To: Design
Subject: Kick-off, five-string resonator banjo

Bluegrass players moving up from a first instrument are asking our dealers for a five-string banjo that holds its own beside a fiddle and a guitar. We want a resonator banjo for them, with its sound thrown forward to the listeners. Plan for 2,000 a year.

What it must fit:
- Players expect a 670 mm scale and 22 frets.
- It takes the standard 11 inch (279.4 mm) drum head and ordinary loop-end steel strings. Tuned g D G B D, the five pull 320 N together.
- It goes into our case, which is 1,080 mm long, 400 mm wide and 140 mm deep inside.

What it must do:
- Pull the head down with about 4,500 N, evenly all round, with at least 2.5 mm left for retightening as the head stretches.
- Carry the string pull for good without yielding.
- Hold the strings 3 to 4.5 mm over the twelfth fret at pitch. A dealer must be able to correct both string height and neck bow with the strings on.
- Let the player tune each string with finger and thumb, at no more than 10 N.
- Carry a forearm resting on the edge of the pot with 50 N, without it touching the head.
- Let the resonator come off by hand, without tools.
- Weigh no more than 5.5 kg, since it hangs from a shoulder strap for hours.
- Stand up to sweaty hands and outdoor stages.

We are a small instrument maker. Two limits to design around: we cannot press wood panels to a dished shape, and we cannot cut slots or pockets in a fretboard narrower than 1 mm.

## Design

**Two pulls of very different size**

The strings pull 320 N and the head needs 4,500 N, fourteen times as much. The strings try to fold the neck forward, and the head tries to crush or twist the rim. I give each pull its own path.

**Stretching the head without twisting the wood**

A hoop presses the head's edge ring down, and hooks pull the hoop. With 24 hooks each carries 190 N, 4,560 N in all. Sixteen hooks would carry 285 N each at one and a half times the spacing. The hoop, taken as a beam between hooks, would then sag five times as far, and the pitch of the head would vary round the rim. I take 24, in M3.5 wire. The hoop may bear on a hook up to 6.4 mm from its shank, which gives 190 × 6.4 / 4.2 mm³ = 290 MPa, so the hooks are hardened.

The hooks could pull on 24 shoes bolted through the rim. That means 24 holes, each twisted by a hook 7.8 mm outside the wood, and the gap around the pot would still need a cover. Instead one zinc flange takes all the hooks and pushes up on a shoulder of the rim. The maple is then only squeezed: 4,560 N on 2,770 mm² of shoulder is 1.6 MPa. The flange has a bead 8 mm deep, hollowed between the hooks to keep the casting's walls even. Hoop and flange are full of notches and openings, so at 2,000 a year I die-cast both, with draft and one direction of pull.

A bare maple edge could carry the film. On a crest 1 mm wide and about 860 mm round it would see some 5 MPa across the grain, uncomfortably near denting once damp. I put a cast brass tone ring on the rim instead. It costs about 1 kg, the largest single choice in the weight.

**Letting the sound out and the bowl off**

Sound from the back of the head meets a bowl 354 mm across and leaves through 23 openings in the flange, one between each two hooks except at the neck. The bowl could carry the flange's edge, but then every turn of a hook nut would shift its seat. So the flange hangs about 1.5 mm clear in a bevelled recess, and four brackets on the rim carry the bowl. Four thumbscrews stand up through openings, where fingers reach them.

The wall is a laminated hoop faced with 1.5 mm mahogany. A pressed back is ruled out, so I rout a shallow dish from thick plywood, down to 5.3 mm at the centre, and hide the cut plies under a 0.6 mm leaf.

**A neck that can be reset**

A glued heel is simple but fixes the string height for good. I bolt the heel on with two steel rods across the pot. The strings pass about 30 mm above the heel's upper bearing edge and the lower rod lies 41 mm below it, so that rod alone would need 320 × 30 / 41 = 230 N. At the tail two M8 nuts clamp the rim on it. Shifting them tilts the neck, and with the bowl off a spanner reaches the outer one while the strings stay on.

The neck is mahogany, routed with the grain along it, and set back 1.1 degrees. A bought two-way truss rod under the rosewood fretboard corrects the bow with a 4 mm key, through a pocket in the peghead.

Fret slots have to be 1 mm wide, too wide for the tang of ordinary wire. I have nickel silver wire drawn with barbs 1.08 mm across; they hold each fret down while its glue sets. The pearl acrylic inlays have tips no finer than 1.2 mm, so a 1 mm cutter can make their pockets.

**The ends of the strings**

The strings cross a loose maple bridge 15.9 mm high with a rosewood cap. The tailpiece could be a plain anchor, but the strings would then press lightly on the bridge with no way to change it. Mine has a T-shaped nose that holds them down, and a screw tilts it to steepen them from 7 to about 12 degrees. With the nose fully down, the two 5.5 mm arms beside its string window see 174 N × 12 mm / 7.3 mm³ = 285 MPa. Soft pressing steel would yield, so the tailpiece is 2 mm S355.

Four bought planetary tuners and one geared fifth tuner turn at 4:1. An average string needs 64 N × 3 mm / 4 = 48 N·mm, or 4.6 N at the edge of a 21 mm button.

The forearm gets a pressed steel armrest on two legs, clamped to the hooks. With all 50 N on one leg at the inner edge, the leg sees 50 × 18 / 12.5 mm³ = 72 MPa.

Head, tuners, truss rod, hanger bolts, wall lugs and standard screws are bought. Visible metal is mostly chromed and wood lacquered, against sweat; the fretboard is oiled.

**Order of assembly**

The neck is built first: truss rod, fretboard, facing, inlay and bindings, then frets, nut, bolts and tuners. On the rim go the flange and brackets, then tone ring, head, hoop and hooks. The rods swing in from inside the rim and are screwed onto the neck's bolts. Armrest, tailpiece, bridge and strings follow, and the finished bowl goes on last.

**Check against the brief**

- Scale and frets: met. The bridge stands 1.2 mm beyond 670 mm, to make up for the stretch of fretted strings, and it can slide.
- Head and strings: met, 279.4 mm head and five lugs for loops.
- Case: met, about 976 × 354 × 127 mm, the depth taken over the tailpiece cover.
- Head pull: the total is met, 24 × 190 = 4,560 N. Its evenness isn't shown at the neck, where the heel keeps two hooks 22.8 degrees apart, against 14.7 elsewhere: the hoop sags (22.8 / 14.7)⁴ = 5.8 times as far there. It must be made stiffer at that gap, then tested. The zinc flange will twist by an estimated degree or so and creep slowly, so the head needs retightening now and then. How much has to be worked out before release; if it uses up the hooks' travel, the flange must be thicker or brass.
- Retightening: met at the hoop, not yet at the tailpiece. The edge ring has 5 mm above the heel. The armrest's clamp bars lie 3 mm under it, but they ride down with the hooks. With the nose fully down, the tailpiece's cheeks stand 1.6 mm above the head and sink with the hoop, so 2.5 mm would put them on it; their front corners must be cut higher.
- String pull: met by sums in the tailpiece, 285 of 355 MPa. The neck should work at about 5 MPa, to be tested. In the tailpiece's hanger the rivet's centre lies only 3.5 mm from the edge; a larger boss would crowd the string loops, but 320 N on the 74 mm² of metal there is only 4 MPa.
- String height: to be tested. On a flat head it is 1.3 + 8.8 × 335 / 671 − 1.1 = 4.6 mm. With the head's sag and normal neck relief I expect 4.2 to 3.7 mm over the tailpiece's range, and about 3.2 mm with the neck dead straight and the nose fully down. This is why the heel sets the neck back only 1.1 degrees. At 1.4, turned about the heel's upper bearing edge, the fretboard's line would stand 177 × tan 0.3° = 0.9 mm higher at the bridge, and half of that would take the lowest height to about 2.7 mm, a miss.
- Dealer's adjustments: met. At the lower rod 0.1 mm moves the strings 0.1 × 177 / 41 / 2 = 0.2 mm over the twelfth fret. A plain key's short leg has barely room to turn the truss rod, and between the strings it swings about 40 of the 60 degrees it needs, so the dealer must use a ball-end key.
- Tuning force: 4.6 N on average before friction. The D string, 2.07 g/m as solid steel, pulls 80 N at most, which takes 5.7 N; to be tested.
- Forearm: the legs are met by sums. They stand 4.3 mm above the head, and still 1.8 mm after 2.5 mm of retightening, since they sink with the hooks. The armrest's overhanging ends are to be tested.
- Resonator: met, four thumbscrews.
- Mass: met, but heavy. I aimed for 4.1 kg and the pieces add up to about 5.0 kg.
- Sound and weather: to be tested.

Two smaller compromises remain. The tilt screw has only 0.8 mm of travel, about one turn. Behind its pip the fifth string lightly touches the edge of the binding; this stays open until that edge is eased.

design.py (build123d, millimetres) builds the pieces and their assembly, and ends with product, the parts list, where each made piece names the folder of its shop programs. Its other words: bodies: what moves as one, the first standing still; joins: how the copies of a body hold; joints: a tree, each at 0 in the pose drawn; after: joints that move first; holds_by: the pair that keeps a setting, or hand, or load; stops: copies that meet at the end of a range; couples: gears, screws, belts and cables; followers: pushed along until they touch; cables: drawn only; order: each copy with the way it comes from, and how far; show: about six seconds of the product at work; stands: false if it is held, hung or bolted down; comes_out: pulls right out; yearly: how many are made in a year; spec: the ratings, loads, sizes and flows of such a product. Part 1 of 2:

FILE: design.py
"""Five-string resonator banjo."""
from functools import cache
from math import asin, cos, degrees, radians, sin, sqrt, tan

from build123d import *


# Pot. z = 0 is the face of the head, y points to the neck, angles run from the neck to the bass side.
HEAD_R, FILM = 279.4 / 2, 0.2  # standard 11 inch banjo head
EDGE_RING_R, EDGE_RING_Z = 145, -16
POT_R, RIM_IN, RIM_LOW_R, SKIRT_IN, RING_PLAY = 139.5, 125, 135.5, 136.3, 0.1
RIM_TOP, SKIRT_Z, SHOULDER_Z, RIM_BOTTOM = -12, -25, -46, -72  # top and bottom
HOOP_IN, HOOP_R, HOOP_BOTTOM, HOOP_TOP, HOOP_DRAFT = 140.3, 145.3, -10, 2.5, 0.2
HOOKS, FIRST_HOOK, HOOK_R, HOOK_D, HOOK_PITCH = 24, 11.4, 147.3, 3.5, 0.6  # M3.5
HOOK_Z, HOOK_BEND, HOOK_ANGLE, HOOK_TIP, HOOK_END, HOOK_THREAD = -1, 3.5, 110, 1.8, -67, 22
HOOK_STEP = (360 - 2 * FIRST_HOOK) / (HOOKS - 1)
HOOK_ANGLES = [FIRST_HOOK + i * HOOK_STEP for i in range(HOOKS)]
OPENING_ANGLES = [a + HOOK_STEP / 2 for a in HOOK_ANGLES[:-1]]
HOOK_NUT_AF, HOOK_NUT_L, HOOK_NUT_COLLAR = 6.35, 12, 4  # 1/4 inch bracket key
FLANGE_IN, FLANGE_R, FLANGE_TOP, FLANGE_BOTTOM, FLANGE_GAP = 136.1, 167, -49.5, -51.5, 44
BEAD_R, BEAD_TOP = 152.6, -43.5
POCKET_R, POCKET_L, POCKET_W, POCKET_H = 145.3, 28.5, 7, 4.8  # the bead is a channel, solid at each hook and at the heel
OPENING_R, OPENING_L, OPENING_W = 159.3, 31, 10
ROD_D, ROD_Z, ROD_THREAD, ROD_TAP, ROD_END = 8, (-34, -62), 40, 16, 152.5  # coordinator rods
ROD_HOLE, ROD_SOCKET, ROD_PILOT, ROD_TILT = 9, 10, 4, (10, 4)  # each rod goes into its hole at the tail from inside, tilted, with its nut on
ROD_SEAT, NECK_WASHER_T = RIM_IN - 0.25, 1.2  # flat washers meet the curved wall at their edges
ROD_START = ROD_SEAT - NECK_WASHER_T
LONG_ROD, SHORT_ROD = ROD_START + ROD_END, ROD_START + RIM_IN + ROD_PILOT
BOLT_D, BOLT_WOOD, BOLT_OUT = 5, 32, 23  # hanger bolts

# Resonator
RES_R, RES_IN, RES_BOTTOM, BACK_EDGE, BACK_T, BACK_SPHERE, SPIGOT = 177, 165, -90, 4.5, 6, 1067, 2
BINDING_T, TOP_BINDING_H, SEAT_R, NOTCH_W, NOTCH_Z = 1.5, 6.5, FLANGE_R + 2.2, 41, -74
BACK_R, BACK_VENEER = RES_R - BINDING_T, 0.6  # the back is faced like the side
THUMB_ANGLES = [OPENING_ANGLES[i] for i in (2, 8, -9, -3)]
# The thumbscrews clamp the brackets on the lugs, and these alone carry the bowl: the flange hangs clear of it in a bevelled recess
SHEET, BRACKET_W, BRACKET_Z, BRACKET_TIP, BRACKET_CORNER, BRACKET_SCREWS, BRACKET_SCREW_Z = 2, 22, -66, 162.5, 3, (-6, 6), -57.5
BRACKET_PATH = [(RIM_LOW_R + 1, FLANGE_BOTTOM - 1), (RIM_LOW_R + 1, BRACKET_Z - 1), (BRACKET_TIP, BRACKET_Z - 1)]
THUMB_L, THUMB_RUN_OUT, THUMB_SLOT, THUMB_PLAY, BRACKET_HOLE = 12, 1.5, 5, 1, 3.6
THUMB_PROFILE = [(2, -THUMB_L), (2, 0), (4, 0)] + [(r, FLANGE_TOP - BRACKET_Z + z) for r, z in ((4, 1.5), (6, 1.5), (6, 3), (3.8, 3), (3.8, 6.8), (6.5, 6.8), (6.5, 11.8), (4.5, 11.8), (4, 12.8))]
LUG_W, LUG_L, LUG_STUD, LUG_STUD_L, LUG_PITCH = 9, 11.5, 5, 8, 1.75
LUG_Z = BRACKET_Z - SHEET - LUG_W / 2

# Neck. Its origin is the front of the nut on the face of the fretboard.
SCALE, FRETS, NUT_Y, NECK_ANGLE, BOARD_Z, BOARD_T, BOARD_END = 670, 22, 633, 1.1, 4.27, 6, -489
FRET_Y = [-SCALE * (1 - 2 ** (-n / 12)) for n in range(FRETS + 1)]
FRET_W, FRET_H, FRET_BEVEL, TANG_W, TANG_H = 2, 1.1, 30, 0.6, 1.6  # medium fret wire
SLOT_W, SLOT_H, BARB_BITE = 1, 2, 0.04  # slots routed 1 wide instead of sawn 0.6, and barbs to suit
BASS_EDGE, BASS_BEND = [(-10.5, 0), (-14.7, -148), (-21, -164), (-25.5, BOARD_END)], 30
TREBLE_EDGE = [(21.5, 0), (25.5, BOARD_END)]
NUT_X, NUT_W, NUT_T, NUT_H = 5.5, 32, 5, 2.4
DOT_D, DOT_Y = 1.5, [(FRET_Y[n - 1] + FRET_Y[n]) / 2 + shift for n, shift in ((1, 0), (3, 0), (5, 0), (7, 0), (10, 0), (12, 3), (12, -3), (15, 0), (17, 0), (19, 0))]
PIP_AT, PIP_D, PIP_DEPTH, PIP_H = (-16.3, -164.5), 3.5, 4, NUT_H
PIP_HOLE, PIP_SHANK = 3, PIP_DEPTH - 0.6  # the pip seats on its shoulder, so that the gate on its foot stays clear of the hole's floor
HEEL_DEPTH, HEEL_RELIEF_R, HEEL_STEPS = 73, 146, (-21, BEAD_TOP + 1, FLANGE_BOTTOM - 1)
HEEL_NOTCH_R = BEAD_R + 0.7  # the whole bead runs through the heel
NECK_ROWS = [(y, 21.9 - y / 100) for y in (16, 6, -4, -14, -25, -40, -65, -95, -120, -134, -142, -148, -153, -159, -164, -170, -178, -192, -220, -260, -300, -340, -368)] \
    + [(-385, 25.9), (-398, 27), (-409, 30.5), (-418, 40), (-424, 55), (-427.5, 70), (-431, 79), (-436, 85), (-443, 87.5)] \
    + [(y, 88) for y in range(-451, -510, -8)]  # y and depth
SOFT_VEE, SQUARING = 0.38, {16: 1.1, 6: 0.9, -4: 0.6, -14: 0.43, -95: 0.42, -120: 0.52, -134: 0.56, -142: 0.55, -148: 0.52, -153: 0.48, -159: 0.43, -164: 0.4}  # fullness of the back, which squares up into the peghead and round the fifth tuner
TRUSS_L, TRUSS_W, TRUSS_H, TRUSS_SKEW = 440, 6.35, 9.5, 0.7  # slot for a two-way truss rod
KEY_Y, KEY_W, KEY_WAY = (8, 33.5), 10, 5.2  # pocket in which the short leg of a 4 mm ISO 2936 key goes in and turns
TRUSS_SLOTS = [(-TRUSS_L, 0, TRUSS_W), (-KEY_WAY, KEY_Y[0] + KEY_WAY, KEY_WAY), (*KEY_Y, KEY_W)]

# Peghead. Its origin is the back of the nut; one half of the outline is a chain of three-point arcs.
PEG_ANGLE, PEG_T, FACE_T = 13, 13, 2
PEG_HALF = [(16, 0), (16.2, 7), (16.3, 14), (17, 26), (20, 34), (23.5, 38.5), (28.5, 43), (30, 48), (29, 54), (28, 62), (28.7, 69.5),
            (19.7, 90), (33.5, 110), (35.3, 127), (39.5, 142), (33.5, 145.5), (30, 152), (23, 153.3), (17, 157.5), (9.3, 163.7), (0, 166)]
TUNER_AT, TUNER_HOLE, TUNER_PIN = [(-18.7, 48), (-24.3, 118), (24.3, 118), (18.7, 48)], 10, 7  # standard 10 mm peghead holes
BUTTON_TURN, POST_D, POST_H = (80, 80, 100, 100), 6, 7.5
COVER_T, COVER_SCREWS = 1.5, [(-8.5, 6), (8.5, 6), (0, 32.5)]
FIFTH_AT, FIFTH_POST, FIFTH_HOLE, FIFTH_DEPTH = (-14.6, -137, -13), (-7, 8.5), 9, 12  # standard fifth-string tuner
FIFTH_SEAT_D, FIFTH_SEAT, KEY_RIB = 12, 3, 3  # its collar bears on a spot face, and three ribs key its plug
FIFTH_RIBS = [Rot(0, 0, a) * Pos(FIFTH_HOLE / 2 - 0.5, 0) for a in (-90, 0, 90)]

# Inlay. A leaf is three points and its greatest width, a berry one point and its diameter; no tip is finer than TIP
INLAY_T, TIP, GLUE = 1, 1.2, 0.1
VINE = {  # the fret that each sprig hangs from, and its leaves
    "Vine A": (1, [(4.5, -26.5, 4), (3.5, -27, 2.5, -24, 6.5, -21.5, 2.5), (5, -22, 10.5, -24.5, 11, -33, 2.5), (7.5, -32.5, 10, -31.5, 13, -31.5, 3)]),
    "Vine B": (2, [(10, -2.5, 3, -17, 3.5, -31, 3), (3.5, -5, 6.5, -9, 11.5, -8.5, 2.5), (3.5, -18, 9, -14.5, 14, -18, 3), (13.5, -16.5, 14, -23, 8.5, -24, 2.5), (8.5, -22.5, 3.5), (-1, -20, 2, -24.5, 3, -29.5, 3), (3, -29, 4.5, -27, 7, -27, 2)]),
    "Vine C": (3, [(3, -6.5, 6.5, -4, 10.5, -5.5, 3.5), (5.5, -5, 8.5, -10.5, 14, -13, 1.5), (14, -13, 3), (-4.5, -22, 1, -15.5, 10.5, -12.5, 3), (7.5, -13.5, 11, -20.5, 8.5, -29.5, 2.5), (-1.5, -18.5, 1.5, -22.5, 4.5, -20.5, 2), (4, -19.5, 3.5), (7, -21.5, 11, -22, 14.5, -23, 3.5)]),
    "Vine D": (4, [(-3, -2.5, -1.5, -10, -3.5, -19, 3.5), (-2, -15, -5, -21.5, -5.5, -27.5, 2.5), (-1, -12, 3.5, -6, 9, -8.5, 4), (2, -2.5, 3.5, -5.5, 6.5, -3, 2.5), (-2, -15.5, 6, -13, 11.5, -19, 2.5), (-4, -19.5, 0, -18, 3.5, -18, 3), (10.5, -17, 12.5, -23, 12, -27.5, 1.5), (16, -23, 11, -26.5, 7, -26, 2), (7, -25, 3)]),
    "Vine E": (5, [(-9, -3, -5, -4, -1, -4, 3), (-5.5, -2, -4, -16, 2.5, -26, 2), (3, -12, -1.5, -17.5, 2, -25, 4.5), (-3, -18.5, -6.5, -19, -8, -21, 2.5), (2, -25.5, 7, -22.5, 11, -26, 3)]),
    "Vine F": (6, [(7, -10, -2, -3.5, -10.5, -8.5, 2.5), (-9, -6.5, -10.5, -15, -7, -22.5, 3), (-9.5, -16.5, -5, -18.5, -1.5, -15.5, 1.5), (-2, -15, 3.5), (-4.5, -6, 4), (2, -11.5, 6.5, -11.5, 11, -11.5, 4.5), (10.5, -6.5, 8, -11, 6, -15.5, 3), (7.5, -12, 10, -18.5, 12, -24.5, 1.5), (6, -23, 9, -22, 12, -24, 2.5), (11.5, -23.5, 14.5, -21, 18.5, -21, 2.5)]),
    "Vine G": (7, [(12.5, -2, 13, -13, 10, -23, 2), (12, -18, 14, -15, 16.5, -14.5, 2.5), (9.5, -13, 9, -17.5, 10, -22, 3.5), (6.5, -15, 8.5, -16.5, 9, -19, 2)]),
    "Vine H": (7, [(-9, -15.5, -4, -18.5, 1, -23, 4.5), (0.5, -15, -3.5, -18.5, -6.5, -22.5, 4.5)]),
    "Vine I": (8, [(15.5, -5, 7, -5.5, -5, -15, 3), (2, -2, 1.5, -7, -1, -11, 1.5), (-12, -13, 4), (-7.5, -12.5, 3.5), (-12.5, -13.5, -8, -14.5, -4, -14.5, 2), (-6.5, -13, -4.5, -17, -3, -21.5, 4), (-4.5, -16, -7, -19.5, -9, -21.5, 1.5), (-4, -16.5, 7, -16, 13, -21.5, 2.5), (11, -18, 13.5, -20, 16.5, -21.5, 2.5)]),
    "Vine J": (9, [(-10, -2, -12.5, -8.5, -12, -20.5, 3), (-11.5, -4, -8, -3, -5.5, -4.5, 2), (-12.5, -12.5, -8, -9, -4.5, -10.5, 4)]),
    "Vine K": (9, [(13, -2, 12.5, -10.5, 10, -20.5, 2.5), (13, -5, 8.5, -10, 3, -8, 1.5), (3.5, -6.5, 4), (7.5, -15.5, 9.5, -17, 10.5, -19, 3)]),
    "Vine L": (10, [(-12, -2, -9, -9, -5.5, -19, 3.5), (-14.5, -10, -8, -6, -2.5, -7, 4), (-14.5, -10, 4), (-6, -3.5, -7, -10, -6, -17, 3.5)]),
    "Vine M": (11, [(-4, -2, -0.5, -9.5, 5, -18, 4), (-8.5, -2.5, -4, -5, 1.5, -3, 3.5), (-10, -6.5, 3.5), (-10, -6, -6, -5.5, -2, -8, 2.5), (-11, -18, -4, -16, 4.5, -17, 3), (-10, -13.5, -10, -15.5, -8.5, -17, 2), (8, -14, 5, -16, 3.5, -17, 3)]),
    "Vine N": (12, [(-12.5, -2, -14, -10, -8, -16.5, 3), (-10, -16, -3, -13, -6, -7, 2.5), (-6.5, -8, 4), (-13, -3.5, -11.5, -6, -11, -9.5, 2.5)]),
    "Vine O": (12, [(2.5, -5.5, 6, -3, 12.5, -3.5, 3.5), (5.5, -2.5, 12, -9, 14, -17, 2), (14, -15.5, 11.5, -12.5, 8, -12.5, 1.5), (8, -13, 3)]),
    "Vine P": (13, [(14.5, -2, 15, -9, 13.5, -15.5, 3.5), (7.5, -5.5, 11.5, -8.5, 13.5, -14, 3.5), (11, -3, 13.5, -4.5, 14.5, -7, 2)]),
    "Vine Q": (14, [(13, -2, 3, -10, -7, -11, 3), (-6.5, -3, -8, -7.5, -5, -11.5, 5.5), (10, -5, 13, -4.5, 15, -5, 2)]),
}
BUD, BUD_AT = [(0, 0, 1, -3, 4, -4.5, 1.5), (4, -4.5, 3.5)], [(11.5, -170.5, -30), (10.5, -296.3, 0), (-8, -356, -15)]


def both_sides(half):
    return half + [tuple(-v if i % 2 == 0 and i < len(s) - 1 else v for i, v in enumerate(s)) for s in half]


ORNAMENT = {
    "Crest": [(0, 163.5, 0, 159, 0, 155, 5)] + both_sides([(0.5, 162, 2.3, 158.5, 4, 156.5, 2), (1, 162.5, 10.5, 159.5, 17, 153.5, 2.5), (15.5, 155, 23, 150, 29.5, 144, 3),
                                                           (22.5, 150.5, 26, 149, 28.5, 150, 2), (9, 160.5, 11, 157.5, 11.5, 154.5, 2)]),
    "Clover": [(0, 121, 0, 114, 0, 107, 1.5), (0, 111, 0, 100, 0, 94.5, 6.5)] + both_sides([(0.5, 120, 2, 125.5, 2.5, 129.5, 3.5), (0.5, 119, 5, 122.5, 8, 125.5, 4), (2, 120, 6, 120.5, 9, 119.5, 3.5),
                                                                                          (0.5, 118, 4.5, 116, 7, 114, 3), (0.5, 115, 3.5, 108.5, 8, 103, 2)]),
    "Fleur": [(0, 87, 0, 80, 0, 66, 4.5), (-4.5, 80, 0, 80, 4.5, 80, 2.5), (-4, 67, 0, 67.5, 4, 67, 3.5), (-3, 86, 0, 85, 3, 86, 3.5)]
    + both_sides([(1, 69, 6, 78, 11, 75.5, 4), (1, 86, 5.5, 92.5, 11, 91.5, 3), (1, 66.5, 10, 61.5, 20, 61.5, 2.5), (11, 61, 18, 59.5, 24, 58, 2.5)]),
    "Scroll": [(22.5, 128.5, 14.5, 122, 15, 108, 3.5), (11.5, 115.5, 14, 109, 14.5, 97, 5.5), (12, 102, 14, 95, 17, 83, 4.5), (16.5, 85, 19.5, 77, 24.5, 70, 2), (13, 83.5, 15.5, 83, 17.5, 81.5, 2)],
    "Large pearl": [(33, 141, 5.5)],
    "Small pearl": [(8.5, 87.5, 4)]}
PAIRED = ("Scroll", "Large pearl", "Small pearl")

# Bridge and strings
BRIDGE_Y, BRIDGE_H, CAP_H, BRIDGE_L, BRIDGE_T, ARCH_X, ARCH_W, ARCH_H = NUT_Y - SCALE - 1, 15.9, 3, (74, 66), (6, 2.5), 14.5, 12, 7  # standard 5/8 inch height
STRING_D, BRIDGE_PITCH, NUT_PITCH, NUT_STRING_Z = (0.25, 0.58, 0.4, 0.3, 0.25), 10.5, 8.3, 1.3  # fifth to first; heights are those of their undersides
PIP_STRING_Z = FRET_H - 0.1  # the fifth string rests on the fifth fret
GROOVE, GROOVE_W, VEE_FALL = 0.8, 1, 5  # slots in the bridge; fall of the grooves in nut and pip
STRING_PULL = 320  # newtons, all five at g D G B D
BRIDGE_X = [(i - 2) * BRIDGE_PITCH for i in range(5)]
NUT_SLOTS = [NUT_X + (i - 1.5) * NUT_PITCH for i in range(4)]

# Tailpiece; y is the radius toward the tail. The hanger hooks over the hoop, leans on hoop and tone ring, and is bolted down to the anchor on the long rod.
# Tailpiece and cover turn on one rivet through the hanger. The tilt screw pushes on the hanger and lowers the nose, until its head meets the tilt bar.
TAIL_T, TAIL_BEND, TAIL_Z, TAIL_W, NOSE_Y, NOSE_L, NOSE_W, WINDOW_Y, CHEEK_Y, COMB_Y = 2, 1.6, 8.5, 24, 95, 34, 7, 107, 112, 150
TOOTH_W, TOOTH_PITCH, TOOTH_L = 2, 3.6, 5  # string lugs
HINGE, LID_T, LID_Z, LID_Y, LID_W, LID_BEND, LID_OPEN = (157.5, 4), 0.8, 12.5, (103.5, 163.5), (30.8, TAIL_W + 1.2), 1.6, 90
RIB_R, RIB_H, RIB_Y, RIB_PITCH = 3.4, 1.2, (108.5, 148.5), (7.2, 5.9)
LID_RISE, LID_PLAY, LID_LOW = 4, 0.1, -2.4
LID_STOP = HINGE[1] - (LID_Y[1] - HINGE[0]) - LID_PLAY
CHEEK_LOW, CHEEK_FOOT, CHEEK_END = HOOP_TOP + 1.7, -14, 169
EAR_R = 4.7  # each cheek rises in an ear round the rivet, under the cover
CHEEK = [(CHEEK_Y, TAIL_Z - TAIL_BEND), (CHEEK_Y, CHEEK_LOW + 0.5, 1), (HOOP_R + 1.5, CHEEK_LOW, 2), (HOOP_R + 3, -4, 4), (159, CHEEK_FOOT, 3),
         (CHEEK_END, CHEEK_FOOT, 1), (CHEEK_END, LID_STOP), (HINGE[0] + EAR_R, LID_STOP, 1), (HINGE[0] + EAR_R, HINGE[1]), (HINGE[0], TAIL_Z - TAIL_BEND)]
HANGER_W, HANGER_Y, HANGER_TOP, TOE_Z, FOOT_Z, FOOT_T, BOSS_R, PIN_HOLE = 19.4, 150.5, 5.5, -21, -25, 5, 3.5, 3.2
CLAW_Y, CLAW_ANGLE = 143.8, 35  # the hanger's claw lies in a sloping seat in the hoop
TILT_Z, TILT_L, TILT_TRAVEL, TILT, BAR_H, BAR_T = -9, 16, 0.8, 4, 9, 4
TAIL_BOLT_Y, TAIL_BOLT_L, TAIL_BOLT_HOLE, ANCHOR_Y, ANCHOR_L, ANCHOR_AF, ANCHOR_TAP = 157.5, 50, 4.5, 145.5, 17, 13, 9.5

# Armrest
ARM_ANGLE, ARM_SPAN, ARM_IN, ARM_R, ARM_Z, ARM_T, ARM_SKIRT, ARM_BEND, ARM_CORNER = OPENING_ANGLES[8], 37, 131, 152.5, 8, 1.2, 10, 2.4, 13
CLAMP_ANGLES, CLAMP_Z, CLAMP_L, CLAMP_H, CLAMP_T, LEG_W, LEG_T = (OPENING_ANGLES[7], OPENING_ANGLES[9]), -25, 44, 12, 4, 12, 2.5
CLAMP_AF, CLAMP_HEAD, CLAMP_SHOULDER, CLAMP_DRAW, CLAMP_THREAD = 7, 9, 5.5, 0.4, 4.3  # the screw's shoulder stands CLAMP_DRAW clear of the bar, and only stops over-tightening
CLAMP_Y = HOOK_R * cos(radians(HOOK_STEP / 2))
LEG_Y, LEG_Z = CLAMP_Y + (HOOK_D + LEG_T) / 2, ARM_Z - ARM_T - LEG_T / 2
LEG_PATH = [(LEG_Y, CLAMP_Z - CLAMP_H / 2), (LEG_Y, LEG_Z), (135, LEG_Z)]
ETCH_R, ETCH_W, ETCH_DEPTH, FLOWER_AT, PETAL_R = 141, 1, 0.25, 21, 2.3
ETCH_LEAVES = [(0, 4.5, 14, 3.5), (0, -4.5, 14, -3.5), (28, 2, 42, 5), (28, -2, 42, -5), (35, 0, 51, 0.5), (52, 3, 62, -4), (58, 4, 71, -2), (66, 4.5, 75, 0.5)]  # along, across

POT = Pos(0, 0, RES_R) * Rot(90, 0, 0)
NECK_ON_POT = Pos(0, 0, BOARD_Z) * Rot(-NECK_ANGLE, 0, 0) * Pos(0, NUT_Y, 0)
PEG_ON_NECK = Pos(NUT_X, NUT_T, -BOARD_T) * Rot(-PEG_ANGLE, 0, 0)
TRUSS_ON_NECK = Pos(NUT_X, 0, -BOARD_T) * Rot(0, 0, -TRUSS_SKEW)
NECK, PEG, TAIL = POT * NECK_ON_POT, POT * NECK_ON_POT * PEG_ON_NECK, POT * Rot(0, 0, 180)
OUTWARD, INWARD, FLIP = Rot(-90, 0, 0), Rot(90, 0, 0), Rot(0, 180, 0)
UP, DOWN = (Align.CENTER, Align.CENTER, Align.MIN), (Align.CENTER, Align.CENTER, Align.MAX)


def around(angle, r, z, x=0):
    return Rot(0, 0, angle) * Pos(x, r, z)


def outline(*corners):
    """A polygon; a third number rounds that corner."""
    with BuildSketch() as sketch:
        Polygon(*[c[:2] for c in corners], align=None)
        for x, y, *radius in corners:
            if radius:
                fillet(sketch.vertices().sort_by_distance((x, y, 0))[0], radius[0])
    return sketch.sketch


def turned(*corners):
    with BuildPart() as part:
        with BuildSketch(Plane.XZ):
            add(outline(*corners))
        revolve(axis=Axis.Z)
    return part.part


def ring(inner, outer, low, high):
    return turned((inner, low), (outer, low), (outer, high), (inner, high))


def bore(place, d, depth):
    """A hole from a place along its -z."""
    return Solid.make_cylinder(d / 2, depth, Plane(place * FLIP))


def slot(start, end, width):
    """A round-ended slot along y."""
    with BuildSketch() as sketch:
        with Locations((0, (start + end) / 2)):
            SlotOverall(end - start, width, rotation=90)
    return sketch.sketch


def bent(path, width, t=SHEET):
    """A strip of sheet along a path in y and z, with inside radii of one thickness."""
    with BuildPart() as part:
        with BuildLine(Plane.YZ):
            FilletPolyline(*path, radius=1.5 * t)
        with BuildSketch(Plane((0, *path[0]), x_dir=(1, 0, 0), z_dir=Vector(0, *path[1]) - Vector(0, *path[0]))):
            Rectangle(width, t)
        sweep()
    return part.part

# ---- Pot
RIM_SECTION = [(RIM_IN, RIM_BOTTOM), (RIM_LOW_R, RIM_BOTTOM), (RIM_LOW_R, SHOULDER_Z), (POT_R, SHOULDER_Z), (POT_R, SKIRT_Z - 0.5),
               (SKIRT_IN - RING_PLAY, SKIRT_Z - 0.5), (SKIRT_IN - RING_PLAY, RIM_TOP), (RIM_IN, RIM_TOP)]

RIM_HOLES = [(around(0, POT_R + 1, z) * OUTWARD, BOLT_D + 0.5, 20) for z in ROD_Z] \
    + [(around(180, RIM_IN - 1, ROD_Z[0]) * INWARD, ROD_HOLE, ROD_SOCKET + 1), (around(180, POT_R + 1, ROD_Z[1]) * OUTWARD, ROD_HOLE, 20)] \
    + [(around(a, RIM_LOW_R, BRACKET_SCREW_Z, x) * OUTWARD, 2, 9) for a in THUMB_ANGLES for x in BRACKET_SCREWS]


def make_rim():
    with BuildPart() as rim:
        add(turned(*RIM_SECTION))
        add([bore(*hole) for hole in RIM_HOLES], mode=Mode.SUBTRACT)
    return rim.part


CREST_R, CREST_IN, RING_LIP = 2.5, 136, -9.5
RING_HOLLOW = [(129.5, RIM_TOP), (134, -6.5, 1), (134.8, RIM_TOP)]


def make_tone_ring():
    return turned((POT_R, SKIRT_Z), (POT_R, -FILM, CREST_R), (CREST_IN, -FILM), (RIM_IN, RING_LIP), (RIM_IN, RIM_TOP), *RING_HOLLOW, (SKIRT_IN, RIM_TOP), (SKIRT_IN, SKIRT_Z))


def make_head():
    return turned((0, 0), (HEAD_R + FILM, 0, CREST_R + 2 * FILM), (HEAD_R + FILM, EDGE_RING_Z), (HEAD_R, EDGE_RING_Z), (HEAD_R, -FILM, CREST_R + FILM), (0, -FILM))


def make_head_ring():
    return turned((HEAD_R + FILM, HOOP_BOTTOM), (EDGE_RING_R, HOOP_BOTTOM, 0.5), (EDGE_RING_R, EDGE_RING_Z, 1.5), (HEAD_R + FILM, EDGE_RING_Z))


def claw(y):
    """The point at y on the slope that hanger and hoop share."""
    return y, HOOP_TOP + (y - CLAW_Y) * tan(radians(CLAW_ANGLE))


def make_hoop():
    ridge_y, ridge_r = HOOK_R - HOOK_BEND, HOOK_BEND - HOOK_D / 2
    slope = radians(HOOK_ANGLE - 90)
    with BuildPart() as notch:  # each hook hangs over a ridge that falls inward
        with BuildSketch(Plane.XY.offset(HOOK_Z - 1)):
            with Locations((0, ridge_y)):
                Rectangle(HOOK_D + 0.3, 10)
        extrude(amount=6, taper=-3)
        with BuildSketch(Plane.YZ):
            corner = HOOK_Z + ridge_r * tan(radians(HOOK_ANGLE / 2))
            add(outline((ridge_y + ridge_r, -5), (ridge_y + ridge_r, corner, ridge_r), (ridge_y + ridge_r - 8, corner - 8 * tan(slope)), (ridge_y + ridge_r - 8, -5)))
        extrude(amount=3, both=True, mode=Mode.SUBTRACT)
    with BuildPart() as hoop:
        add(turned((HOOP_IN, HOOP_BOTTOM), (HOOP_R, HOOP_BOTTOM), (HOOP_R - HOOP_DRAFT, HOOP_TOP, 0.8), (HOOP_IN + 0.4, HOOP_TOP, 0.8)))
        with Locations([Rot(0, 0, a) for a in HOOK_ANGLES]):
            add(notch.part, mode=Mode.SUBTRACT)
        with BuildSketch(Plane.XY.offset(HOOP_TOP - 1.5)):  # relief under the strings
            with Locations((0, HOOP_IN)):
                Rectangle(46, 20)
        extrude(amount=3, taper=-20, mode=Mode.SUBTRACT)
        with BuildSketch(Plane.YZ.rotated((0, 0, 180))):  # seat for the hanger
            add(outline(claw(HOOP_IN - 1), claw(HOOP_R), (HOOP_IN - 1, 5)))
        extrude(amount=HANGER_W / 2 + 0.3, both=True, mode=Mode.SUBTRACT)
    return hoop.part


def make_hook():
    with BuildPart() as hook:
        with BuildLine(Plane.YZ):
            shank = Line((0, HOOK_END - HOOK_Z), (0, 0))
            crook = JernArc(shank @ 1, shank % 1, HOOK_BEND, HOOK_ANGLE)
            Line(crook @ 1, crook @ 1 + (crook % 1) * HOOK_TIP)
        with BuildSketch(Plane.XY.offset(HOOK_END - HOOK_Z)):
            Circle(HOOK_D / 2)
        sweep()
    return hook.part


def make_hook_nut():
    with BuildPart() as nut:
        with BuildSketch(Plane.XY.offset(HOOK_NUT_COLLAR)):
            RegularPolygon(HOOK_NUT_AF / 2, 6, major_radius=False)
        extrude(amount=HOOK_NUT_L - HOOK_NUT_COLLAR)
        Cylinder(HOOK_NUT_AF / 2 - 0.1, HOOK_NUT_COLLAR, align=UP)
        Hole(HOOK_D / 2)
    return nut.part


def flange_pockets():
    with BuildPart() as pocket:
        with BuildSketch():
            SlotOverall(POCKET_L, POCKET_W)
        extrude(amount=POCKET_H, taper=4)
        fillet(pocket.edges().group_by(Axis.Z)[-1], 1)
    return [around(a, POCKET_R, FLANGE_BOTTOM) * pocket.part for a in OPENING_ANGLES]


def make_flange():
    with BuildSketch() as opening:
        RectangleRounded(OPENING_L - 6, OPENING_W - 0.2, 2.5)
        SlotOverall(OPENING_L, OPENING_W - 4.5)
    with BuildPart() as flange:
        add(turned((FLANGE_IN, FLANGE_BOTTOM), (FLANGE_IN + 0.2, SHOULDER_Z), (POT_R + 0.5, SHOULDER_Z, 0.4), (POT_R + 0.7, BEAD_TOP, 1), (BEAD_R - 0.2, BEAD_TOP, 3),
                   (BEAD_R, FLANGE_TOP, 0.5), (FLANGE_R - 0.07, FLANGE_TOP, 0.4), (FLANGE_R, FLANGE_BOTTOM)))
        add(flange_pockets(), mode=Mode.SUBTRACT)
        cutter = extrude(opening.sketch, 3, taper=-4, mode=Mode.PRIVATE)
        with Locations([around(a, OPENING_R, FLANGE_BOTTOM) for a in OPENING_ANGLES]):
            add(cutter, mode=Mode.SUBTRACT)
        with Locations([around(a, HOOK_R, FLANGE_BOTTOM) for a in HOOK_ANGLES]):
            Cone(HOOK_D / 2 + 0.2, HOOK_D / 2 + 0.55, 8.5, align=UP, mode=Mode.SUBTRACT)
        with BuildSketch(Plane.XY.offset(FLANGE_BOTTOM)):  # gap for the heel
            with Locations((0, FLANGE_R)):
                Rectangle(FLANGE_GAP, 60)
            Circle(BEAD_R + 0.1, mode=Mode.SUBTRACT)
        extrude(amount=3, taper=-2, mode=Mode.SUBTRACT)
    return flange.part


ROD_CROSS_HOLE = (Pos(0, ROD_D / 2, RIM_IN) * OUTWARD, 3, ROD_D + 2)


def make_rod(length):
    """M8 at the tail, tapped M5 at the neck, cross-drilled for a tommy bar."""
    with BuildPart() as rod:
        add(turned((0, 0), (ROD_D / 2, 0), (ROD_D / 2, length - 0.8), (ROD_D / 2 - 0.8, length), (0, length)))
        add([bore(FLIP, BOLT_D, ROD_TAP), bore(FLIP, 4.2, ROD_TAP + 3), bore(*ROD_CROSS_HOLE)], mode=Mode.SUBTRACT)
    return rod.part


def make_hanger_bolt():
    return turned((0, -BOLT_WOOD), (BOLT_D / 2, 4 - BOLT_WOOD), (BOLT_D / 2, BOLT_OUT), (0, BOLT_OUT))


# ---- Resonator
def heel_notch():
    return Solid.make_box(NOTCH_W, 30, 30, Plane((-NOTCH_W / 2, RES_IN - 10, NOTCH_Z)))


WALL_HOLES = [(around(a, RES_IN - 1, LUG_Z) * INWARD, 0.7 * LUG_STUD, LUG_STUD_L + 1.5) for a in THUMB_ANGLES]


def make_wall():
    with BuildPart() as wall:
        add(ring(RES_IN, BACK_R, RES_BOTTOM, FLANGE_TOP))
        add(turned((0, 0), (SEAT_R, 0), (SEAT_R, FLANGE_BOTTOM), (RES_IN - 1, FLANGE_BOTTOM - SEAT_R + RES_IN - 1), (0, RES_BOTTOM)), mode=Mode.SUBTRACT)  # recess for the flange
        add([heel_notch(), *[bore(*hole) for hole in WALL_HOLES]], mode=Mode.SUBTRACT)
    return wall.part


def make_veneer():
    with BuildPart() as veneer:
        add(ring(BACK_R, RES_R, RES_BOTTOM, FLANGE_TOP - TOP_BINDING_H))
        add(heel_notch(), mode=Mode.SUBTRACT)
    return veneer.part


BACK_CENTRE = RES_BOTTOM - BACK_EDGE + sqrt(BACK_SPHERE ** 2 - BACK_R ** 2)
DISH_R, DISH_Z = RES_IN - 6, BACK_CENTRE - BACK_SPHERE + BACK_T
DISH_SPHERE = (DISH_R ** 2 + (RES_BOTTOM + SPIGOT - DISH_Z) ** 2) / (2 * (RES_BOTTOM + SPIGOT - DISH_Z))


def dome(under):
    """The outside of the back from its centre to its edge, so far under the face."""
    r = BACK_SPHERE - under
    return RadiusArc((0, BACK_CENTRE - r), (BACK_R, BACK_CENTRE - sqrt(r ** 2 - BACK_R ** 2)), -r)


def make_back():  # the core under the veneer is dished from thick plywood instead of pressed from plies
    with BuildPart() as back:
        with BuildSketch(Plane.XZ):
            with BuildLine():
                dish = RadiusArc((0, DISH_Z), (DISH_R, RES_BOTTOM + SPIGOT), -DISH_SPHERE)
                core = dome(BACK_VENEER + GLUE)
                Polyline(dish @ 1, (RES_IN - 0.2, RES_BOTTOM + SPIGOT), (RES_IN - 0.2, RES_BOTTOM), (BACK_R, RES_BOTTOM), core @ 1)
                Line(dish @ 0, core @ 0)
            make_face()
        revolve(axis=Axis.Z)
    return back.part


def make_back_veneer():
    """One leaf, drawn down on the core in a vacuum bag."""
    with BuildPart() as veneer:
        with BuildSketch(Plane.XZ):
            with BuildLine():
                core, face = dome(BACK_VENEER), dome(0)
                Line(core @ 0, face @ 0)
                Line(core @ 1, face @ 1)
            make_face()
        revolve(axis=Axis.Z)
    return veneer.part


BINDING_GAP = 13.6  # degrees left open at the heel


def make_top_binding():
    with BuildPart() as binding:
        with BuildSketch(Plane.YZ.rotated((0, 0, BINDING_GAP / 2))):
            with Locations((BACK_R, FLANGE_TOP)):
                Rectangle(BINDING_T, TOP_BINDING_H, align=(Align.MIN, Align.MAX))
        revolve(axis=Axis.Z, revolution_arc=360 - BINDING_GAP)
    return binding.part


def make_back_binding():
    return ring(BACK_R, RES_R, RES_BOTTOM - BACK_EDGE, RES_BOTTOM)


def make_thumbscrew():
    return turned((0, -THUMB_L), *THUMB_PROFILE, (0, THUMB_PROFILE[-1][1]))


def make_bracket():
    with BuildPart() as bracket:
        add(bent(BRACKET_PATH, BRACKET_W))
        add([bore(Pos(x, RIM_LOW_R + 3, BRACKET_SCREW_Z) * OUTWARD, BRACKET_HOLE, 4) for x in BRACKET_SCREWS], mode=Mode.SUBTRACT)
        fillet(bracket.edges().filter_by(Axis.Z).group_by(Axis.Y)[-1], BRACKET_CORNER)
        with BuildSketch(Plane.XY.offset(BRACKET_Z)):
            add(slot(OPENING_R - THUMB_PLAY - THUMB_SLOT / 2, BRACKET_TIP + THUMB_SLOT, THUMB_SLOT))
        extrude(amount=-SHEET, mode=Mode.SUBTRACT)
    return bracket.part


LUG_SEAT = RES_IN - 0.06


def make_lug():
    """Wood thread on the stud, M4 across the body."""
    with BuildPart() as lug:
        Box(LUG_W, LUG_W, LUG_L, align=DOWN)
        add(turned((0, 0), (LUG_STUD / 2, 0), (LUG_STUD / 2, LUG_STUD_L - 1), (LUG_STUD / 2 - 1, LUG_STUD_L), (0, LUG_STUD_L)))
        add(bore(Pos(0, LUG_W, OPENING_R - LUG_SEAT) * OUTWARD, 4, 2 * LUG_W), mode=Mode.SUBTRACT)
    return lug.part


# ---- Neck
@cache
def board_edges():
    return Wire(FilletPolyline(*BASS_EDGE, radius=BASS_BEND).edges()), Wire(Line(*TREBLE_EDGE).edges())


BASS, TREBLE = board_edges()


def sides(y):
    """x of the bass and the treble edge."""
    y = max(min(y, 0), BOARD_END)
    return [edge.closest_points(Edge.make_line((-40, y), (40, y)))[0].X for edge in (BASS, TREBLE)]


def neck_section(y, depth):
    bass, treble = sides(y)
    keel, full = (bass + treble) / 2, SQUARING.get(y, SOFT_VEE)
    flank = [(1, 0), (1, full), (0.5 + full / 2, 0.5 + full / 2), (full, 1), (0, 1)]
    top = 0.3 - BOARD_T  # trimmed flat afterwards
    flanks = [Edge.make_bezier(*[(keel + (x - keel) * u, y, top - (depth + top) * v) for u, v in flank]) for x in (bass, treble)]
    return Wire([*flanks, Edge.make_line((bass, y, top), (treble, y, top))])


@cache
def neck_loft():
    return Solid.make_loft([neck_section(*row) for row in NECK_ROWS])


@cache
def peghead_outline():
    with BuildSketch() as sketch:
        with BuildLine():
            for i in range(0, len(PEG_HALF) - 2, 2):
                ThreePointArc(*PEG_HALF[i:i + 3])
            Line((0, 0), PEG_HALF[0])
            mirror(about=Plane.YZ)
        make_face()
    return sketch.sketch


HEEL_BOLTS = [NECK_ON_POT.inverse() * Pos(0, r, z) * INWARD for r, z in zip((POT_R, RIM_LOW_R), ROD_Z)]
FIFTH_ON_NECK = Pos(FIFTH_AT) * Rot(0, -90, 0)
FIFTH_HOLES = [([Pos()], FIFTH_SEAT_D, FIFTH_SEAT), (FIFTH_RIBS, KEY_RIB, FIFTH_DEPTH + 0.5), ([Pos()], FIFTH_HOLE, FIFTH_DEPTH + 0.5)]
NECK_HOLES = [(place * Pos(0, 0, 1), 0.7 * BOLT_D, BOLT_WOOD + 3) for place in HEEL_BOLTS] \
    + [(PEG_ON_NECK * Pos(x, y - TUNER_PIN, -PEG_T) * FLIP, 2, 3.5) for x, y in TUNER_AT] + [(PEG_ON_NECK * Pos(x, y), 1.5, 10.5) for x, y in COVER_SCREWS]


def make_neck():
    root = NECK_ROWS[0][0]
    with BuildPart() as peghead:
        with BuildSketch(Plane(PEG_ON_NECK)):
            add(peghead_outline())
        extrude(amount=-PEG_T)
        split(bisect_by=Plane.XZ.offset(-root), keep=Keep.BOTTOM)
    with BuildPart() as neck:
        add(neck_loft())
        with Locations((0, 0, -BOARD_T)):
            Box(80, 1100, HEEL_DEPTH - BOARD_T, align=DOWN, mode=Mode.INTERSECT)
        with Locations(PEG_ON_NECK * Pos(0, 20)):
            Box(60, 40, 10, align=UP, mode=Mode.SUBTRACT)
        add(peghead.part)
        hoop_z, bead_z, flange_z = HEEL_STEPS  # the heel bears on the rim above and below the flange
        pot = turned((0, 20), (HEEL_RELIEF_R, 20), (HEEL_RELIEF_R, hoop_z), (POT_R, hoop_z), (POT_R, bead_z), (HEEL_NOTCH_R, bead_z),
                     (HEEL_NOTCH_R, flange_z), (RIM_LOW_R, flange_z), (RIM_LOW_R, -90), (0, -90))
        add(NECK_ON_POT.inverse() * pot, mode=Mode.SUBTRACT)
        with BuildSketch(Plane(TRUSS_ON_NECK)):
            for size in TRUSS_SLOTS:
                add(slot(*size))
        extrude(amount=-TRUSS_H, mode=Mode.SUBTRACT)
        add([bore(PEG_ON_NECK * Pos(x, y, 1), TUNER_HOLE, PEG_T + 2) for x, y in TUNER_AT], mode=Mode.SUBTRACT)
        add([bore(*hole) for hole in NECK_HOLES], mode=Mode.SUBTRACT)
        for places, d, depth in FIFTH_HOLES:
            add([bore(FIFTH_ON_NECK * place * Pos(0, 0, 1), d, depth + 1) for place in places], mode=Mode.SUBTRACT)
    return neck.part


def make_truss_rod():
    with BuildPart() as rod:
        with BuildSketch():
            add(slot(-TRUSS_L, 0, TRUSS_W - 0.15))
        extrude(amount=-TRUSS_H)
        with Locations(Pos(0, 0, 3.2 - TRUSS_H) * INWARD):
            add(extrude(hexagon(4), 8, mode=Mode.PRIVATE), mode=Mode.SUBTRACT)  # 4 mm hexagon key
    return rod.part


def leaf_points(stroke, grow=0):
    """Eight points round a leaf: four three-point arcs."""
    a, m, b = (complex(*stroke[i:i + 2]) for i in (0, 2, 4))
    ta, tm, tb = (t / abs(t) for t in ((m - a) * (b - a) / (b - m), (m - a) * (b - m) / (b - a), (b - m) * (b - a) / (m - a)))
    tip, half = TIP / 2 + grow, stroke[6] / 2 + grow
    points = [a - 1j * ta * tip, m - 1j * tm * half, b - 1j * tb * tip, b + tb * tip, b + 1j * tb * tip, m + 1j * tm * half, a + 1j * ta * tip, a - ta * tip]
    return [(p.real, p.imag) for p in points + points[:1]]


def leaves(strokes, grow):
    with BuildSketch() as sketch:
        for stroke in strokes:
            if len(stroke) == 3:
                with Locations(stroke[:2]):
                    Circle(stroke[2] / 2 + grow)
            else:
                points = leaf_points(stroke, grow)
                add(Face(Wire([Edge.make_three_point_arc(*points[i:i + 3]) for i in (0, 2, 4, 6)])))
    return sketch.face()


def sprig(strokes, grow=0):
    return Face(leaves(strokes, grow).outer_wire())


def make_inlay(strokes):
    with BuildPart() as inlay:
        extrude(sprig(strokes), INLAY_T / 2, both=True)
    return inlay.part


BOARD_INLAYS = [(strokes, Pos(0, FRET_Y[n], -INLAY_T / 2)) for n, strokes in VINE.values()] + [(BUD, Pos(x, y, -INLAY_T / 2) * Rot(0, 0, a)) for x, y, a in BUD_AT]
FACE_LEVEL = Pos(0, 0, FACE_T - INLAY_T / 2)
FACE_INLAYS = [(strokes, FACE_LEVEL) for strokes in ORNAMENT.values()] + [(ORNAMENT[name], FACE_LEVEL * FLIP) for name in PAIRED]


def pockets(inlays):
    return [place * Solid.extrude(Pos(0, 0, -INLAY_T / 2) * sprig(strokes, GLUE), (0, 0, INLAY_T)) for strokes, place in inlays]


def make_binding(edge, side):
    with BuildPart() as binding:
        extrude(Face(edge.offset_2d(BINDING_T, side=side)), BOARD_T, dir=(0, 0, -1))
    return binding.part


DOT_PLACES = [Location(Plane(p := Vector(sides(y)[0], y, -BOARD_T / 2), z_dir=BASS.tangent_at(BASS.param_at_point((p.X, y, 0))).rotate(Axis.Z, -90))) for y in DOT_Y]


def make_bass_binding():
    with BuildPart() as binding:
        add(make_binding(BASS, Side.LEFT))
        add([bore(place * Pos(0, 0, 1), DOT_D + 0.1, 4) for place in DOT_PLACES], mode=Mode.SUBTRACT)
    return binding.part


def make_treble_binding():
    return make_binding(TREBLE, Side.RIGHT)


END_ARC = 2 * degrees(asin((TREBLE_EDGE[1][0] - BINDING_T - 0.1) / (HEEL_RELIEF_R + BINDING_T)))

def make_end_binding():
    """About the axis of the pot."""
    with BuildPart() as binding:
        with BuildSketch(Plane.YZ.rotated((0, 0, -END_ARC / 2))):
            with Locations((HEEL_RELIEF_R, 0)):
                Rectangle(BINDING_T, BOARD_T, align=(Align.MIN, Align.MAX))
        revolve(axis=Axis.Z, revolution_arc=END_ARC)
    return binding.part


def make_side_dot():
    with BuildPart() as dot:
        Cylinder(DOT_D / 2, BINDING_T, align=DOWN)
    return dot.part


@cache
def board_outline():
    with BuildSketch() as sketch:
        bass, treble = BASS.offset_2d(BINDING_T, side=Side.LEFT, closed=False), TREBLE.offset_2d(BINDING_T, side=Side.RIGHT, closed=False)
        (bass_end, bass_nut), (treble_end, treble_nut) = (edge.vertices().sort_by(Axis.Y)[::len(edge.vertices()) - 1] for edge in (bass, treble))
        with BuildLine():
            add([bass, treble])
            Line(bass_nut, treble_nut)
            Line(bass_end, treble_end)
        make_face()
        with Locations((0, -NUT_Y)):
            Circle(HEEL_RELIEF_R + BINDING_T, mode=Mode.SUBTRACT)
    return sketch.sketch


def make_fretboard():
    with BuildPart() as board:
        extrude(board_outline(), BOARD_T, dir=(0, 0, -1))
        with Locations([(0, y) for y in FRET_Y[1:]]):
            Box(60, SLOT_W, SLOT_H, align=DOWN, mode=Mode.SUBTRACT)
        add([*pockets(BOARD_INLAYS), bore(Pos(PIP_AT), PIP_HOLE, PIP_DEPTH)], mode=Mode.SUBTRACT)
    return board.part


def fret_span(n, inset=0):
    bass, treble = sides(FRET_Y[n])
    return bass + 0.2 + inset, treble - 0.1 - inset


@cache
def fret_section():
    barb = [(TANG_W / 2, 0), (TANG_W / 2, -0.5), (SLOT_W / 2 + BARB_BITE, -0.5), (SLOT_W / 2 + BARB_BITE, -0.9), (TANG_W / 2, -TANG_H)]
    with BuildSketch() as sketch:
        Ellipse(FRET_W / 2, FRET_H)
        split(bisect_by=Plane.XZ, keep=Keep.BOTTOM)
        Polygon(*[(-x, y) for x, y in barb], *barb[::-1], align=None)
    return sketch.sketch


def make_fret(n):
    """The crown runs over the bindings and ends in bevels; the tang is cut back to fit between them."""
    (start, end), (tang_start, tang_end), bevel = fret_span(n), fret_span(n, BINDING_T), FRET_H * tan(radians(FRET_BEVEL))
    with BuildPart() as fret:
        extrude(Plane.YZ.offset(start) * fret_section(), end - start)
        with BuildSketch(Plane.XZ):
            Polygon((start, 0), (tang_start, 0), (tang_start, -SLOT_H), (tang_end, -SLOT_H), (tang_end, 0), (end, 0), (end - 2 * bevel, 2 * FRET_H), (start + 2 * bevel, 2 * FRET_H), align=None)
        extrude(amount=FRET_W, both=True, mode=Mode.INTERSECT)
    return fret.part


def vee(x, y, z, d):
    """A 60 degree groove that falls toward the tuner, so that a string of diameter d leaves it at its front edge y, z high."""
    section = Plane.XZ.offset(1) * outline((0, 0), (1.73, 3), (-1.73, 3)).face()
    return Pos(x, y, z - d / 2) * Rot(-VEE_FALL, 0, 0) * Solid.extrude(section, (0, 8, 0))


def make_nut():
    with BuildPart() as nut:
        with BuildSketch(Plane.XY.offset(-BOARD_T)):
            Rectangle(NUT_W, NUT_T)
        extrude(amount=BOARD_T + NUT_H, taper=0.5)
        fillet(nut.edges().group_by(Axis.Z)[-1], 0.8)
        with BuildSketch(Plane.XY.offset(-BOARD_T)):  # cored from below
            SlotOverall(NUT_W - 3.2, 1.8)
        extrude(amount=BOARD_T - 0.5, taper=1, mode=Mode.SUBTRACT)
        fillet(nut.edges(Select.LAST).group_by(Axis.Z)[-1], 0.5)
        add([vee(x - NUT_X, -NUT_T / 2, NUT_STRING_Z, d) for x, d in zip(NUT_SLOTS, STRING_D[1:])], mode=Mode.SUBTRACT)
    return nut.part


def make_pip():
    with BuildPart() as pip:
        add(turned((0, -PIP_SHANK), (PIP_HOLE / 2 - 0.1, -PIP_SHANK), (PIP_HOLE / 2 - 0.05, 0), (PIP_D / 2, 0), (PIP_D / 2 - 0.05, PIP_H, 0.5), (0, PIP_H)))
        add(vee(0, -PIP_D / 2, PIP_STRING_Z, STRING_D[0]), mode=Mode.SUBTRACT)
    return pip.part


def make_peghead_face():
    with BuildPart() as face:
        with BuildSketch():
            add(peghead_outline())
            add(slot(2, KEY_Y[1] - NUT_T + 1, KEY_W), mode=Mode.SUBTRACT)
            with Locations(TUNER_AT):
                Circle(TUNER_HOLE / 2, mode=Mode.SUBTRACT)
            with Locations(COVER_SCREWS):
                Circle(1.15, mode=Mode.SUBTRACT)
        extrude(amount=FACE_T)
        add(pockets(FACE_INLAYS), mode=Mode.SUBTRACT)
    return face.part


@cache
def cover_outline():
    with BuildSketch() as sketch:
        add(outline((-12.5, 1.5, 1.5), (12.5, 1.5, 1.5), (7.5, 20, 40), (5.5, 36, 5), (-5.5, 36, 5), (-7.5, 20, 40)))
        with Locations(COVER_SCREWS):
            Circle(1.2, mode=Mode.SUBTRACT)
    return sketch.sketch


def make_rod_cover():
    with BuildPart() as cover:
        extrude(cover_outline(), COVER_T)
    return cover.part


# ---- Tuners. z = 0 is the wood that the housing bears on.
TUNER_GRIP, TUNER_BODY, BUTTON_L, BUTTON_W = PEG_T + FACE_T, 17, 23, 21


def make_tuner_housing():
    with BuildPart() as housing:
        add(turned((POST_D / 2 + 0.05, -2), (POST_D / 2 + 0.05, 2), (4, 2), (4, 10), (TUNER_HOLE / 2 - 0.05, 10), (TUNER_HOLE / 2 - 0.05, 0), (9, 0), (9, -10, 2),
                   (5.5, -12), (5, -TUNER_BODY), (2.05, -TUNER_BODY), (2.05, 8 - TUNER_BODY), (0, 8 - TUNER_BODY), (0, -2)))
        with Locations((0, -TUNER_PIN)):
            Cylinder(0.95, 3, align=UP)
    return housing.part


def make_tuner_bush():
    return turned((POST_D / 2 + 0.1, -11), (4, -11), (4, 0), (7, 0), (7, 0.8), (5.2, 1.5), (5.2, 3.5, 0.8), (POST_D / 2 + 0.1, 3.5))


def post(low, eye):
    with BuildPart() as part:
        add(turned((0, low), (POST_D / 2, low), (POST_D / 2, eye - 2.5), (2, eye, 2), (POST_D / 2, eye + 2.5), (POST_D / 2, eye + 4, 1.2), (0, eye + 4)))
        with Locations((0, 0, eye)):
            Cylinder(0.8, 2 * POST_D, rotation=(0, 90, 0), mode=Mode.SUBTRACT)
    return part.part


def make_tuner_post():
    return post(-2, TUNER_GRIP + POST_H - 2)


def make_tuner_shaft():
    """Input shaft with its friction collar and the button's screw."""
    end = -3 - BUTTON_L
    return turned((0, 8), (2, 8), (2, 0), (4.5, 0), (4.5, -3), (2, -3), (2, end + 2), (2.8, end + 2), (2.8, end + 0.2, 0.6), (0, end + 0.2))


def make_tuner_button():
    with BuildPart() as button:
        for z, width, thick in ((0, 9.5, 9), (4, 17, 9.5), (11.5, BUTTON_W, 10), (19, 19, 9), (BUTTON_L, 12, 7)):
            with BuildSketch(Plane.XY.offset(-3 - z)):
                Ellipse(width / 2, thick / 2)
        loft()
        add([bore(Pos(), 4, 30), bore(Pos(0, 0, -1 - BUTTON_L), 5.6, 3)], mode=Mode.SUBTRACT)
    return button.part


FIFTH_BODY = 10


def make_fifth_housing():
    """Plug and gear case; z points away from the neck, x to the face of the fretboard."""
    out, along, plug, collar = -FIFTH_POST[0], FIFTH_POST[1], FIFTH_HOLE / 2 + 0.04, FIFTH_SEAT_D / 2 - 0.2
    with BuildPart() as housing:
        add(turned((0, -FIFTH_DEPTH), (plug, -FIFTH_DEPTH), (plug, -FIFTH_SEAT), (collar, -FIFTH_SEAT), (collar, 0.5), (7.5, 0.5), (7.5, FIFTH_BODY + 1, 3), (0, FIFTH_BODY + 1)))
        with Locations(FIFTH_RIBS):
            Cylinder(KEY_RIB / 2, FIFTH_DEPTH, align=DOWN)
        with Locations(Pos(0, along, out) * Rot(0, 90, 0)):
            add(turned((0, -3), (5, -3, 1.5), (5, 7, 1.5), (0, 7)))
        add([bore(Pos(8, along, out) * Rot(0, 90, 0), POST_D + 0.1, 10), bore(Pos(0, 0, FIFTH_BODY + 1), 4.1, 8)], mode=Mode.SUBTRACT)
    return housing.part


def make_fifth_post():
    return post(-2, -FIFTH_AT[2] - 2.5)


# ---- Bridge. y = 0 is its square side, toward the tail.
def bridge_size(sizes, z):
    return sizes[0] + (sizes[1] - sizes[0]) * z / BRIDGE_H


def bridge_slice(low, high):
    with BuildPart() as part:
        for z in (low, high):
            with BuildSketch(Plane.XY.offset(z)):
                Rectangle(bridge_size(BRIDGE_L, z), bridge_size(BRIDGE_T, z), align=(Align.CENTER, Align.MIN))
        loft(ruled=True)
    return part.part


def make_bridge():
    with BuildPart() as bridge:
        add(bridge_slice(0, BRIDGE_H - CAP_H))
        with BuildSketch(Plane.XZ):
            with Locations((-ARCH_X, 0), (ARCH_X, 0)):
                SlotOverall(2 * ARCH_H, ARCH_W, rotation=90)
        extrude(amount=10, both=True, mode=Mode.SUBTRACT)
    return bridge.part


def make_bridge_cap():
    with BuildPart() as cap:
        add(bridge_slice(BRIDGE_H - CAP_H, BRIDGE_H))
        with BuildSketch(Plane.XZ):  # upright walls keep the outer strings in against their side pull
            with Locations([(x, BRIDGE_H) for x in BRIDGE_X]):
                SlotOverall(2 * GROOVE, GROOVE_W, rotation=90)
        extrude(amount=10, both=True, mode=Mode.SUBTRACT)
    return cap.part


# ---- Tailpiece
TAIL_FLAT = TAIL_W / 2 - TAIL_T - TAIL_BEND


@cache
def tail_plate():
    """The flat top: T-shaped nose, string window, and a comb of five lugs for the string loops."""
    nose = NOSE_Y + NOSE_W / 2
    with BuildSketch() as sketch:
        add(outline((0, NOSE_Y), (11.5, NOSE_Y), (11.5, WINDOW_Y, 1), (TAIL_FLAT, CHEEK_Y - 1.5), (TAIL_FLAT, COMB_Y), (0, COMB_Y)))
        mirror(about=Plane.YZ)
        with Locations((0, NOSE_Y)):
            SlotOverall(NOSE_L, NOSE_W)
        with Locations((0, (nose + WINDOW_Y) / 2)):
            RectangleRounded(12, WINDOW_Y - nose, 1.2, mode=Mode.SUBTRACT)
        with Locations((0, COMB_Y)), GridLocations(TOOTH_PITCH, 0, 5, 1):
            SlotOverall(2 * TOOTH_L, TOOTH_W, rotation=90)
    return sketch.sketch


@cache
def tail_cheek():
    with BuildSketch() as sketch:
        add(outline(*CHEEK))
        with Locations(HINGE):
            Circle(EAR_R)
            Circle(1.55, mode=Mode.SUBTRACT)
        fillet(sketch.vertices().sort_by_distance((HINGE[0] - EAR_R, TAIL_Z - TAIL_BEND, 0))[0], 1)
    return sketch.sketch


def make_tailpiece():
    with BuildPart() as tail:
        extrude(Plane.YZ.offset(TAIL_W / 2 - TAIL_T) * tail_cheek(), TAIL_T)
        with BuildSketch(Plane.XY.offset(TAIL_Z - TAIL_BEND)):
            with Locations((TAIL_W / 2, CHEEK_Y)):
                Rectangle(TAIL_T, COMB_Y - CHEEK_Y, align=(Align.MAX, Align.MIN))
        revolve(axis=Axis((TAIL_FLAT, 0, TAIL_Z - TAIL_BEND), (0, -1, 0)), revolution_arc=90)
        mirror(about=Plane.YZ)
        extrude(Pos(0, 0, TAIL_Z) * tail_plate(), TAIL_T)
    return tail.part


def lid_form(grow):
    """The inside of the cover, or its outside one thickness further."""
    front, rear = (w / 2 + grow for w in LID_W)
    with BuildPart() as form:
        with BuildSketch(Plane.XY.offset(-9)):
            half = [(front, LID_Y[0] + LID_T - grow, 2 + grow), (rear, COMB_Y + 2, 20 - grow), (rear, LID_Y[1] + 6)]
            add(outline(*half, *[(-x, *rest) for x, *rest in half[::-1]]))
        extrude(amount=LID_Z + grow + 9)
        fillet(form.edges().group_by(Axis.Z)[-1].filter_by(lambda e: e.center().Y < LID_Y[1] + 5), LID_BEND + grow)
        for k in (-1.5, -0.5, 0.5, 1.5):
            start, end = (Vector(k * pitch, y, LID_Z + LID_T + RIB_H - RIB_R) for pitch, y in zip(RIB_PITCH, RIB_Y))
            r, length = RIB_R - LID_T + grow, (end - start).length
            with Locations(Plane(start, x_dir=(0, 0, -1), z_dir=end - start)):
                add(turned((0, -r), (r, -r, r - 0.01), (r, length + r, r - 0.01), (0, length + r)))
    return form.part.rotate(Axis((0, *HINGE), (-1, 0, 0)), LID_RISE)
